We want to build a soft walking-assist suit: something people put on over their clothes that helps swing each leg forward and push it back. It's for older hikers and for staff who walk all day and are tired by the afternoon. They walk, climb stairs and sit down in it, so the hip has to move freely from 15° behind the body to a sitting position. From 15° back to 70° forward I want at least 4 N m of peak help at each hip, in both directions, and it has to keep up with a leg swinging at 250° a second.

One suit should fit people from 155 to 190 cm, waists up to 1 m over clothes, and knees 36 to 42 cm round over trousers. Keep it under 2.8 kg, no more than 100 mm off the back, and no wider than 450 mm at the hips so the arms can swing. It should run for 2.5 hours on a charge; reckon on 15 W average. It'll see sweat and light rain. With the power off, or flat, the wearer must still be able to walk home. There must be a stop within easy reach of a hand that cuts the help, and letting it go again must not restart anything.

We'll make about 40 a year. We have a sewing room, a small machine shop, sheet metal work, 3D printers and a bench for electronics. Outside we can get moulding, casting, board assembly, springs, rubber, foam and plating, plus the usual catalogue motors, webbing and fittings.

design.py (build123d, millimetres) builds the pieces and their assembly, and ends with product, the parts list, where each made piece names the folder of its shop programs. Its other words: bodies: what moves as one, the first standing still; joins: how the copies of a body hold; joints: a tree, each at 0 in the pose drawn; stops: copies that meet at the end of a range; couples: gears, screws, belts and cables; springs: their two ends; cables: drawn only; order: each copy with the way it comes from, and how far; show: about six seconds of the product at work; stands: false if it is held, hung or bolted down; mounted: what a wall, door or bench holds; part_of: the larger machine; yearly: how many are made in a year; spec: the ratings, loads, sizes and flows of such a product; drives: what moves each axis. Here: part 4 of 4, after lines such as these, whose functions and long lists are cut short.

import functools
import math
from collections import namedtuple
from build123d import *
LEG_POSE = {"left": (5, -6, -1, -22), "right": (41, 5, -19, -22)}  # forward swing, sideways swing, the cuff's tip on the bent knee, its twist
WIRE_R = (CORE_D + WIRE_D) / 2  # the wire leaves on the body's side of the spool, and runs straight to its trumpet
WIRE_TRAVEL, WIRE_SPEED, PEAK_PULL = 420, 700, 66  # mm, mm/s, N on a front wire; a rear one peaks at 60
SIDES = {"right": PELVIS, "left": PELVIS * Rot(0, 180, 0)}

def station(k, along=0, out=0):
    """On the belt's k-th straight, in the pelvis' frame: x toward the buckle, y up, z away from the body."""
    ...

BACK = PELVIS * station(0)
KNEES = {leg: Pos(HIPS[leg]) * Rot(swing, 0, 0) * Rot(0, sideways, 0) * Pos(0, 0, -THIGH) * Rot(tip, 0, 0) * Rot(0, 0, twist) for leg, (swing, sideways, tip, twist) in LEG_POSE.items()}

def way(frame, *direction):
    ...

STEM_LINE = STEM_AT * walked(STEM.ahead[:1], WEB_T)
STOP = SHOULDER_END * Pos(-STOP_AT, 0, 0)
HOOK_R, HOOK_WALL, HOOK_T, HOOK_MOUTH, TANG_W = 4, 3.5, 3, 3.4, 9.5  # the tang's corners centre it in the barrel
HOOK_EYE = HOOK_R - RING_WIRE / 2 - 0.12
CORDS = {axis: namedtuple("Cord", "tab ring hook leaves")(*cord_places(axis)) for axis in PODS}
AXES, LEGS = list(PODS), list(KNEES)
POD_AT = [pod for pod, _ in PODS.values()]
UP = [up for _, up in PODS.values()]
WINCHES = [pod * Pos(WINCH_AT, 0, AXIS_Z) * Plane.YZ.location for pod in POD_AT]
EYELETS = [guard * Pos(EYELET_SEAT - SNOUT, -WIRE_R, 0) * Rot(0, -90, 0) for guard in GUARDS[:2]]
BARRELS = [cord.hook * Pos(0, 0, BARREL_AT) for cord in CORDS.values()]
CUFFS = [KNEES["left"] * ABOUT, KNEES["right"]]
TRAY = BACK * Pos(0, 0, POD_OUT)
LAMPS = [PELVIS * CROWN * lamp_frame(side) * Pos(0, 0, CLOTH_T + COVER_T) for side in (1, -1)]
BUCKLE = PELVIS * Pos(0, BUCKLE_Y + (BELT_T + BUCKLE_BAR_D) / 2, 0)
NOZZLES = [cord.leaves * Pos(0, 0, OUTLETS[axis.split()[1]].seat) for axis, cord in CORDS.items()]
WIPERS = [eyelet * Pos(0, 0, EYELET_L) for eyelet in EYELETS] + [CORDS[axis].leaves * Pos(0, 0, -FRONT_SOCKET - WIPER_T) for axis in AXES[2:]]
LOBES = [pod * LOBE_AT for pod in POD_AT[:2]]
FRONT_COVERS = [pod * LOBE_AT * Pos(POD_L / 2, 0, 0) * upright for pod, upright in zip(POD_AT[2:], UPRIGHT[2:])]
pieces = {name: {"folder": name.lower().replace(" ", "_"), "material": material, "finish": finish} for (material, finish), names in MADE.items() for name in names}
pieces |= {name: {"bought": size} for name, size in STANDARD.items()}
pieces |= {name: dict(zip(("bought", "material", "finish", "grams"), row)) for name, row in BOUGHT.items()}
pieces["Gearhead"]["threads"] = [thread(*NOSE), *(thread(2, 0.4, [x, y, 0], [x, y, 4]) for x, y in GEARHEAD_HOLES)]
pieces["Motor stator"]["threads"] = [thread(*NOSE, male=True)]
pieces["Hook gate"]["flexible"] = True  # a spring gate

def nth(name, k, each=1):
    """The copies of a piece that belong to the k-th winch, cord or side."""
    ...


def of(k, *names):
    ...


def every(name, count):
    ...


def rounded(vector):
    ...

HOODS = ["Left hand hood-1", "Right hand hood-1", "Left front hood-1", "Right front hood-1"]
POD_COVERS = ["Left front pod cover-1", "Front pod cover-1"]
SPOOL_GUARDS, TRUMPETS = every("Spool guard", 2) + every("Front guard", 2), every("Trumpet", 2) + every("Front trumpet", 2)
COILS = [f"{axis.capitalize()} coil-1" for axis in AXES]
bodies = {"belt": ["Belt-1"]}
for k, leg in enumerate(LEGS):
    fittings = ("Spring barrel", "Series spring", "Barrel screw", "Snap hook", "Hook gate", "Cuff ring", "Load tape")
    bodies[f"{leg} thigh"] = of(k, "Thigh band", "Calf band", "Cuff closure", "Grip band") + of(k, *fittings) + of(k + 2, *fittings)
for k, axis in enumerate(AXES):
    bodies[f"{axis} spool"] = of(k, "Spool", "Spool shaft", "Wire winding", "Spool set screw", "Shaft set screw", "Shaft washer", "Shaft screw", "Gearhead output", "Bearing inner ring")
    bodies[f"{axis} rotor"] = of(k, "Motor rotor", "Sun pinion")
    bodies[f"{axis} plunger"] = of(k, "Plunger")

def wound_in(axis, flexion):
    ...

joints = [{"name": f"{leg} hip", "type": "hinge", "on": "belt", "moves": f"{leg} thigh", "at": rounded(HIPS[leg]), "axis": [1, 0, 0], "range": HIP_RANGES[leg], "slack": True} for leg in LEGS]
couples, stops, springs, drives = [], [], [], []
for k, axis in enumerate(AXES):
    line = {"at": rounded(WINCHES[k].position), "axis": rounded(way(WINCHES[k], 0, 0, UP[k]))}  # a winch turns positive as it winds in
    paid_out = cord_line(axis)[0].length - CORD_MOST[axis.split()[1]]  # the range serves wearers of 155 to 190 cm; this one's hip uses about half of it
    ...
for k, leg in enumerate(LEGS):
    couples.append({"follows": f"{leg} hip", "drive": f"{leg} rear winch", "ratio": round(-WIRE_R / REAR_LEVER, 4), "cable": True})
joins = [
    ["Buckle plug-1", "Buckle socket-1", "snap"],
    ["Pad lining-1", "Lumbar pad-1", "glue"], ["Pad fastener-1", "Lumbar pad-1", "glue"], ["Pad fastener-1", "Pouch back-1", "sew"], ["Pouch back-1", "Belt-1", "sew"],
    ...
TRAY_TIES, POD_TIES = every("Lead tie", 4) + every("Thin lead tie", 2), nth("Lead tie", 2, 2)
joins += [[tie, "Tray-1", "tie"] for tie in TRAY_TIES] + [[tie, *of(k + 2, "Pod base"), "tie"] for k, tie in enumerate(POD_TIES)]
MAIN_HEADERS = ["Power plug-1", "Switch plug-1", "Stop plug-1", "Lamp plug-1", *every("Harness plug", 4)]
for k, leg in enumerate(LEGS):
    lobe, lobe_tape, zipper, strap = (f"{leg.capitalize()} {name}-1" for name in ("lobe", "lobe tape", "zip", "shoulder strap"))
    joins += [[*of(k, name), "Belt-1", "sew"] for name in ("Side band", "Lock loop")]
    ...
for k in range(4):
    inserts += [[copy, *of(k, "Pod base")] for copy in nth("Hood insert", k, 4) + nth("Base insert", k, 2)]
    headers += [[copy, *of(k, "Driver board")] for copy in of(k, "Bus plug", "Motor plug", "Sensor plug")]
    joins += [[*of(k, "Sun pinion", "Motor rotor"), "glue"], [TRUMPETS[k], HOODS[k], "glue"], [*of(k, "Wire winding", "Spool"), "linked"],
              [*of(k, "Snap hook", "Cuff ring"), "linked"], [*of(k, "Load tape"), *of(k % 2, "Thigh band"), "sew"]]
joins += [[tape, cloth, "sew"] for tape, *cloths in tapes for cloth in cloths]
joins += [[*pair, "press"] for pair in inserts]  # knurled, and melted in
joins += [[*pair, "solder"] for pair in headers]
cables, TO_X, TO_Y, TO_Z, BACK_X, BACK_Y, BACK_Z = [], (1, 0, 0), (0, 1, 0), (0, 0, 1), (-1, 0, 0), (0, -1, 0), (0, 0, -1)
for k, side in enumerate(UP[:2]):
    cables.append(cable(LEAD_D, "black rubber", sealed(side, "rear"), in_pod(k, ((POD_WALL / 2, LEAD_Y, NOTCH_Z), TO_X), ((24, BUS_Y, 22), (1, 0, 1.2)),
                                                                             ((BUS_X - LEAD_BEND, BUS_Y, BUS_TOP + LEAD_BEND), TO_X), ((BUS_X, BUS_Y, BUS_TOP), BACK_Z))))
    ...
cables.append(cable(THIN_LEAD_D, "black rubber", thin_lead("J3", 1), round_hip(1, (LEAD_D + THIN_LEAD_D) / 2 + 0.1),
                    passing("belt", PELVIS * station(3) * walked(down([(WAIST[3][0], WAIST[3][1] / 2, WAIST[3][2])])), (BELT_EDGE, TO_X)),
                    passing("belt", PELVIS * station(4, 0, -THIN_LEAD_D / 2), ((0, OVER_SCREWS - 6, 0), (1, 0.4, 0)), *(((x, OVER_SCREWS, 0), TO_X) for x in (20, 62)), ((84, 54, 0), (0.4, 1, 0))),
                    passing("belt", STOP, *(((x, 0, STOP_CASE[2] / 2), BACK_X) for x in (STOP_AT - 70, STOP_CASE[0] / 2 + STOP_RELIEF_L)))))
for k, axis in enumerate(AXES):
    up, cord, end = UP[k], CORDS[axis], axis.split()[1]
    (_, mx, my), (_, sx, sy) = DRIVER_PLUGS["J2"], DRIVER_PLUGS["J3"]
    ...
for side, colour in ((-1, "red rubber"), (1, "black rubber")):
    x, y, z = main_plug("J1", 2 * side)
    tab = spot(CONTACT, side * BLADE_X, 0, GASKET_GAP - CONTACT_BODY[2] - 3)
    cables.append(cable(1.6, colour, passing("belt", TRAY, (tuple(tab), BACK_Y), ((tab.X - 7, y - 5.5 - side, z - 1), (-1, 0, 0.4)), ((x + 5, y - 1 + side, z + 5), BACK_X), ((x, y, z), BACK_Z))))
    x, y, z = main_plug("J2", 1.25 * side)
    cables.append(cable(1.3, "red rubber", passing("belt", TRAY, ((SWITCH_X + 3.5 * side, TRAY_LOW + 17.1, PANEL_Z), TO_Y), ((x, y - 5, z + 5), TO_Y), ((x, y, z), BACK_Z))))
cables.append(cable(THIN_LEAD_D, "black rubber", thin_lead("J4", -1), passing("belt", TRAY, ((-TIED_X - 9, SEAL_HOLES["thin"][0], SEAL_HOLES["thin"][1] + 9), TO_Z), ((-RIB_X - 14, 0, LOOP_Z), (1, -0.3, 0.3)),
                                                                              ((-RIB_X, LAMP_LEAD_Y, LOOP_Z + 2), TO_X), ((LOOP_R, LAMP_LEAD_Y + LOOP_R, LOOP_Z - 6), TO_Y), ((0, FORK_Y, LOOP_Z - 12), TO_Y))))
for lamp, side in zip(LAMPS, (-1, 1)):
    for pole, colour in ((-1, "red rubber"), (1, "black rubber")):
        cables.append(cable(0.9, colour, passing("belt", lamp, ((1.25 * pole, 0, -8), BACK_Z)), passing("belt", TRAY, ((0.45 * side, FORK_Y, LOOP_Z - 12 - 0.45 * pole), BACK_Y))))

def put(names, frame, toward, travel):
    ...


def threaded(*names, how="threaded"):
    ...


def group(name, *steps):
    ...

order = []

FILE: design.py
for k, axis in enumerate(AXES):
    pod, winch = POD_AT[k], WINCHES[k]
    wiper = [put(of(k, "Wiper"), WIPERS[k], TO_Z, 8)]
    in_guard, in_hood = ([put(of(k, "Eyelet"), EYELETS[k], TO_Z, 10), *wiper], []) if k < 2 else ([], [put(of(k - 2, "Lap pad"), pod, (0, -UP[k], 0), 8), *wiper])
    order += [
        group(f"{axis} drive", {"put": of(k, "Gearhead", "Gearhead output", "Sun pinion")}, put(of(k, "Motor stator", "Motor rotor", "Motor encoder"), winch, TO_Z, 12),
              put(of(k, "Spool shaft"), winch, BACK_Z, 15), put(of(k, "Motor mount"), winch, BACK_Z, 36), put(nth("Gearhead screw", k, 3), winch, BACK_Z, 30)),
        group(f"{axis} guard", {"put": [SPOOL_GUARDS[k]]}, *in_guard, put(of(k, "Spool"), winch, TO_Z, 16)),
        group(f"{axis} winch", {"put": of(k, "Winch bracket")}, put(of(k, "Bearing outer ring", "Bearing inner ring"), winch, TO_Z, 30), put([f"@{axis} guard"], winch, TO_Y, 35),
              put(nth("Guard screw", k, 2), winch, BACK_Z, 15), put([f"@{axis} drive"], winch, TO_Z, 30), put(nth("Mount screw", k, 2), winch, TO_Z, 80), put(of(k, "Shaft washer"), winch, BACK_Z, 5),
              put(of(k, "Shaft screw"), winch, BACK_Z, 10), put(of(k, "Spool set screw"), winch, TO_Y, 20), put(of(k, "Shaft set screw"), winch, TO_Y, 15),
              *threaded(*of(k, "Wire winding"), how="wound")),  # the wire goes in by the guard's nose, is knotted through its window, and is wound on
        group(f"{axis} hood", {"put": [HOODS[k]]}, *in_hood, put([TRUMPETS[k]], NOZZLES[k], TO_Z, 10)),
        group(f"{axis} driver", {"put": of(k, "Driver board")}, put(of(k, "Bus plug", "Motor plug", "Sensor plug"), pod, TO_Z, 10)),
        group(f"{axis} pod", {"put": of(k, "Pod base")}, put(nth("Base insert", k, 2) + nth("Hood insert", k, 4), pod, TO_Z, 8), put([f"@{axis} driver"], pod, TO_Z, 10),
              put(nth("Board screw", k, 4), pod, TO_Z, 25), put([f"@{axis} winch"], pod, TO_Z, 30), put(of(k, "Bracket screw"), pod, BACK_Z, 16)),
        group(f"{axis} hook", {"put": of(k, "Cuff ring")}, *threaded(*of(k, "Load tape")),
              {"put": of(k, "Snap hook", "Hook gate"), "path": [rounded(way(BARRELS[k], 0, 0, -HOOK_EYE - HOOK_MOUTH / 2)), rounded(way(BARRELS[k], 0, -12, 0))]}),
    ]
for k, leg in enumerate(LEGS):
    order += [
        group(f"{leg} hip strap", {"put": of(k, "Ladder lock", "Pull ring")}, *threaded(*of(k, "Hip strap", "Lock loop"))),
        group(f"{leg} shoulder strap", {"put": of(k, "Strap hanger", "Strap adjuster")}, *threaded(f"{leg.capitalize()} shoulder strap-1")),
        group(f"{leg} cuff", {"put": of(k, "Thigh band")}, put(of(k, "Calf band"), CUFFS[k], BACK_Z, 20), put(of(k, "Cuff closure"), CUFFS[k], TO_X, 20), put(of(k, "Grip band"), CUFFS[k], TO_Z, 40),
              *(put([f"@{leg} {end} hook"], CORDS[f"{leg} {end}"].tab, BACK_Y, 20) for end in ("rear", "front"))),
        group(f"{leg} lobe", {"put": [f"{leg.capitalize()} lobe-1"]}, put(of(k, "Lobe piping"), LOBES[k], TO_X, 50), put([f"{leg.capitalize()} lobe tape-1", *of(k + 2, "Cover tape")], LOBES[k], BACK_Z, 12)),
        group(f"{leg} front cover", {"put": [POD_COVERS[k]]}, put(of(k, "Front piping"), POD_AT[k + 2], TO_X, 12), put(of(k, "Outlet piping"), POD_AT[k + 2], BACK_X, 12),
              put(of(k, "Front cover tape") + nth("Cover tape", k + 2, 2), FRONT_COVERS[k], BACK_Z, 12)),
    ]
order += [
    group("controller", {"put": ["Main board-1"]}, put(MAIN_HEADERS, TRAY, TO_Z, 10)),
    group("box", {"put": ["Tray-1"]}, put(every("Tray insert", 4), TRAY, BACK_Z, 8), put(every("Lid insert", 6), TRAY, TO_Z, 8), put(["@controller"], TRAY, TO_Z, 35),
          put(nth("Board screw", 4, 4), TRAY, TO_Z, 35), put(["Power switch-1"], TRAY, BACK_Y, 20),
          *(put([name], TRAY, TO_Y, 85) for name in ("Contact gasket-1", "Battery contact-1", "Contact gasket-2"))),
    group("flap", {"put": ["Pouch wall-1"]}, put(["Rear cover-1"], BACK, TO_Z, 80), *(put(of(k, name), BACK, (side, 0, 0), 10) for name in ("Pouch piping", "Pouch side") for k, side in enumerate((-1, 1))),
          put(["Left zip-1"], BACK, BACK_X, 10), put(["Right zip-1"], BACK, TO_X, 10), put(["Flap tape-1"], BACK, BACK_Z, 12), put(every("Cover tape", 2), BACK, BACK_Y, 12), put(every("Status lamp", 2), LAMPS[0], TO_Z, 12)),
    {"put": ["Buckle socket-1"]}, put(["Buckle plug-1"], BUCKLE, BACK_X, 30), *(put([f"@{leg} shoulder strap"], BUCKLE, TO_Z, 20) for leg in LEGS), *threaded(*every("Front belt", 2)),
    put(every("Side band", 2), BACK, TO_Y, 45), put(["Belt-1"], BACK, TO_Z, 60), *(put([f"@{leg} hip strap"], SIDES[leg] * station(2), TO_Z, 20) for leg in LEGS),
    put(["Pouch back-1"], BACK, TO_Z, 60), put(["Y junction-1"], STEM_LINE, BACK_X, 30), *threaded("Stem-1"), put(every("Cable sleeve", 2), BACK, TO_Y, 30),
    *(put(of(k, name), POD_AT[k + 2], toward, 10) for k in range(2) for name, toward in (("Front pod back", TO_Z), ("Hip pad", BACK_Z), ("Hip plate", TO_Z))),
    put(["Chassis-1"], BACK, TO_Z, 60), put(["@box"], BACK, TO_Z, 30), put(every("Tray screw", 4), BACK, BACK_Z, 12),
]
for k, axis in enumerate(AXES):
    order += [put(nth("Belt bush", k, 2) + nth("Belt bush", k + 4, 2), POD_AT[k], BACK_Z, 16), put([f"@{axis} pod"], POD_AT[k], TO_Z, 60),
              put(nth("Long belt screw", k, 2) + nth("Short belt screw", k, 2), POD_AT[k], BACK_Z, 30)]
# The leads come finished and tested. They are laid into the open slots with their grommets and seals, plugged from above, and tied down.
order += [put(["Stop case-1", "Stop button-1"], STOP, TO_Y, 30), *(put(of(k, "Grommet"), POD_AT[k], TO_Z if k < 2 else TO_X, 10) for k in range(4)), put(every("Lead seal", 2), TRAY, TO_Z, 30),
          *threaded(*TRAY_TIES, *POD_TIES, how="tied"), put(["Lid gasket-1"], TRAY, TO_Z, 5), put(["Lid-1"], TRAY, TO_Z, 40), put(every("Lid screw", 6), TRAY, TO_Z, 10), put(["Battery-1"], TRAY, TO_Y, 85)]
for k, axis in enumerate(AXES):  # each wire is led out through its trumpet as the hood comes down
    order += [put([f"@{axis} hood"], POD_AT[k], TO_Z, 50), put(nth("Hood screw", k, 4), POD_AT[k], TO_Z, 50), put([f"@{LEGS[k % 2]} {'lobe' if k < 2 else 'front cover'}"], POD_AT[k], TO_Z, 70)]
order += [put(["@flap"], BACK, TO_Z, 90), put(["Pad fastener-1"], BACK, BACK_Z, 10), put(["Lumbar pad-1"], BACK, BACK_Z, 30), put(["Pad lining-1"], BACK, BACK_Z, 30),
          *(put([f"@{leg} cuff"], KNEES[leg], BACK_Z, 30) for leg in LEGS)]
for k in range(4):  # coil, barrel, spring and plunger are strung on the wire, the knot is tied, and they slide down it onto the hook
    order += [*(put(of(k, name), BARRELS[k], TO_Z, 45) for name in ("Plunger", "Series spring", "Spring barrel")), put(of(k, "Barrel screw"), BARRELS[k], TO_X, 16), *threaded(COILS[k])]


def stride(left, right, seconds):
    """The four winches, as they lead the thighs to these angles of flexion."""
    flexion = dict(zip(LEGS, (left, right)))
    return {"move": {f"{axis} winch": round(wound_in(axis, flexion[axis.split()[0]])) for axis in AXES}, "seconds": seconds}


product = {
    "name": "Walking assist suit",
    "yearly": 40,
    "pieces": pieces,
    "bodies": bodies,
    "joins": joins,
    "joints": joints,
    "couples": couples,
    "stops": stops,
    "springs": springs,
    "drives": drives,
    "cables": cables,
    "order": order,
    "show": [stride(-12, 32, 0.6), stride(32, -12, 1), stride(-12, 32, 1), stride(32, -12, 1), stride(-12, 55, 1.1), stride(55, -12, 1.1), stride(LEG_POSE["left"][0], LEG_POSE["right"][0], 0.8)],
    "stands": False,
    "mounted": ["Pad lining-1"],  # it is worn: the wearer's back, hips, shoulders and knees hold it
    "part_of": "wearer, whose hips are the pivots",
    "spec": {"grams": 2500, "volts": 14.4, "watts": 15, "run_hours": 2.5,
             # One wire at a front wire's peak pull; all four have the same winch and barrel, and the rear ones pull less.
             "loads": [{"on": "Plunger-1", "newtons": PEAK_PULL, "way": rounded(way(BARRELS[0], 0, 0, 1))}, {"joint": f"{AXES[0]} winch", "newton_metres": PEAK_PULL * WIRE_R / 1000}]},
}
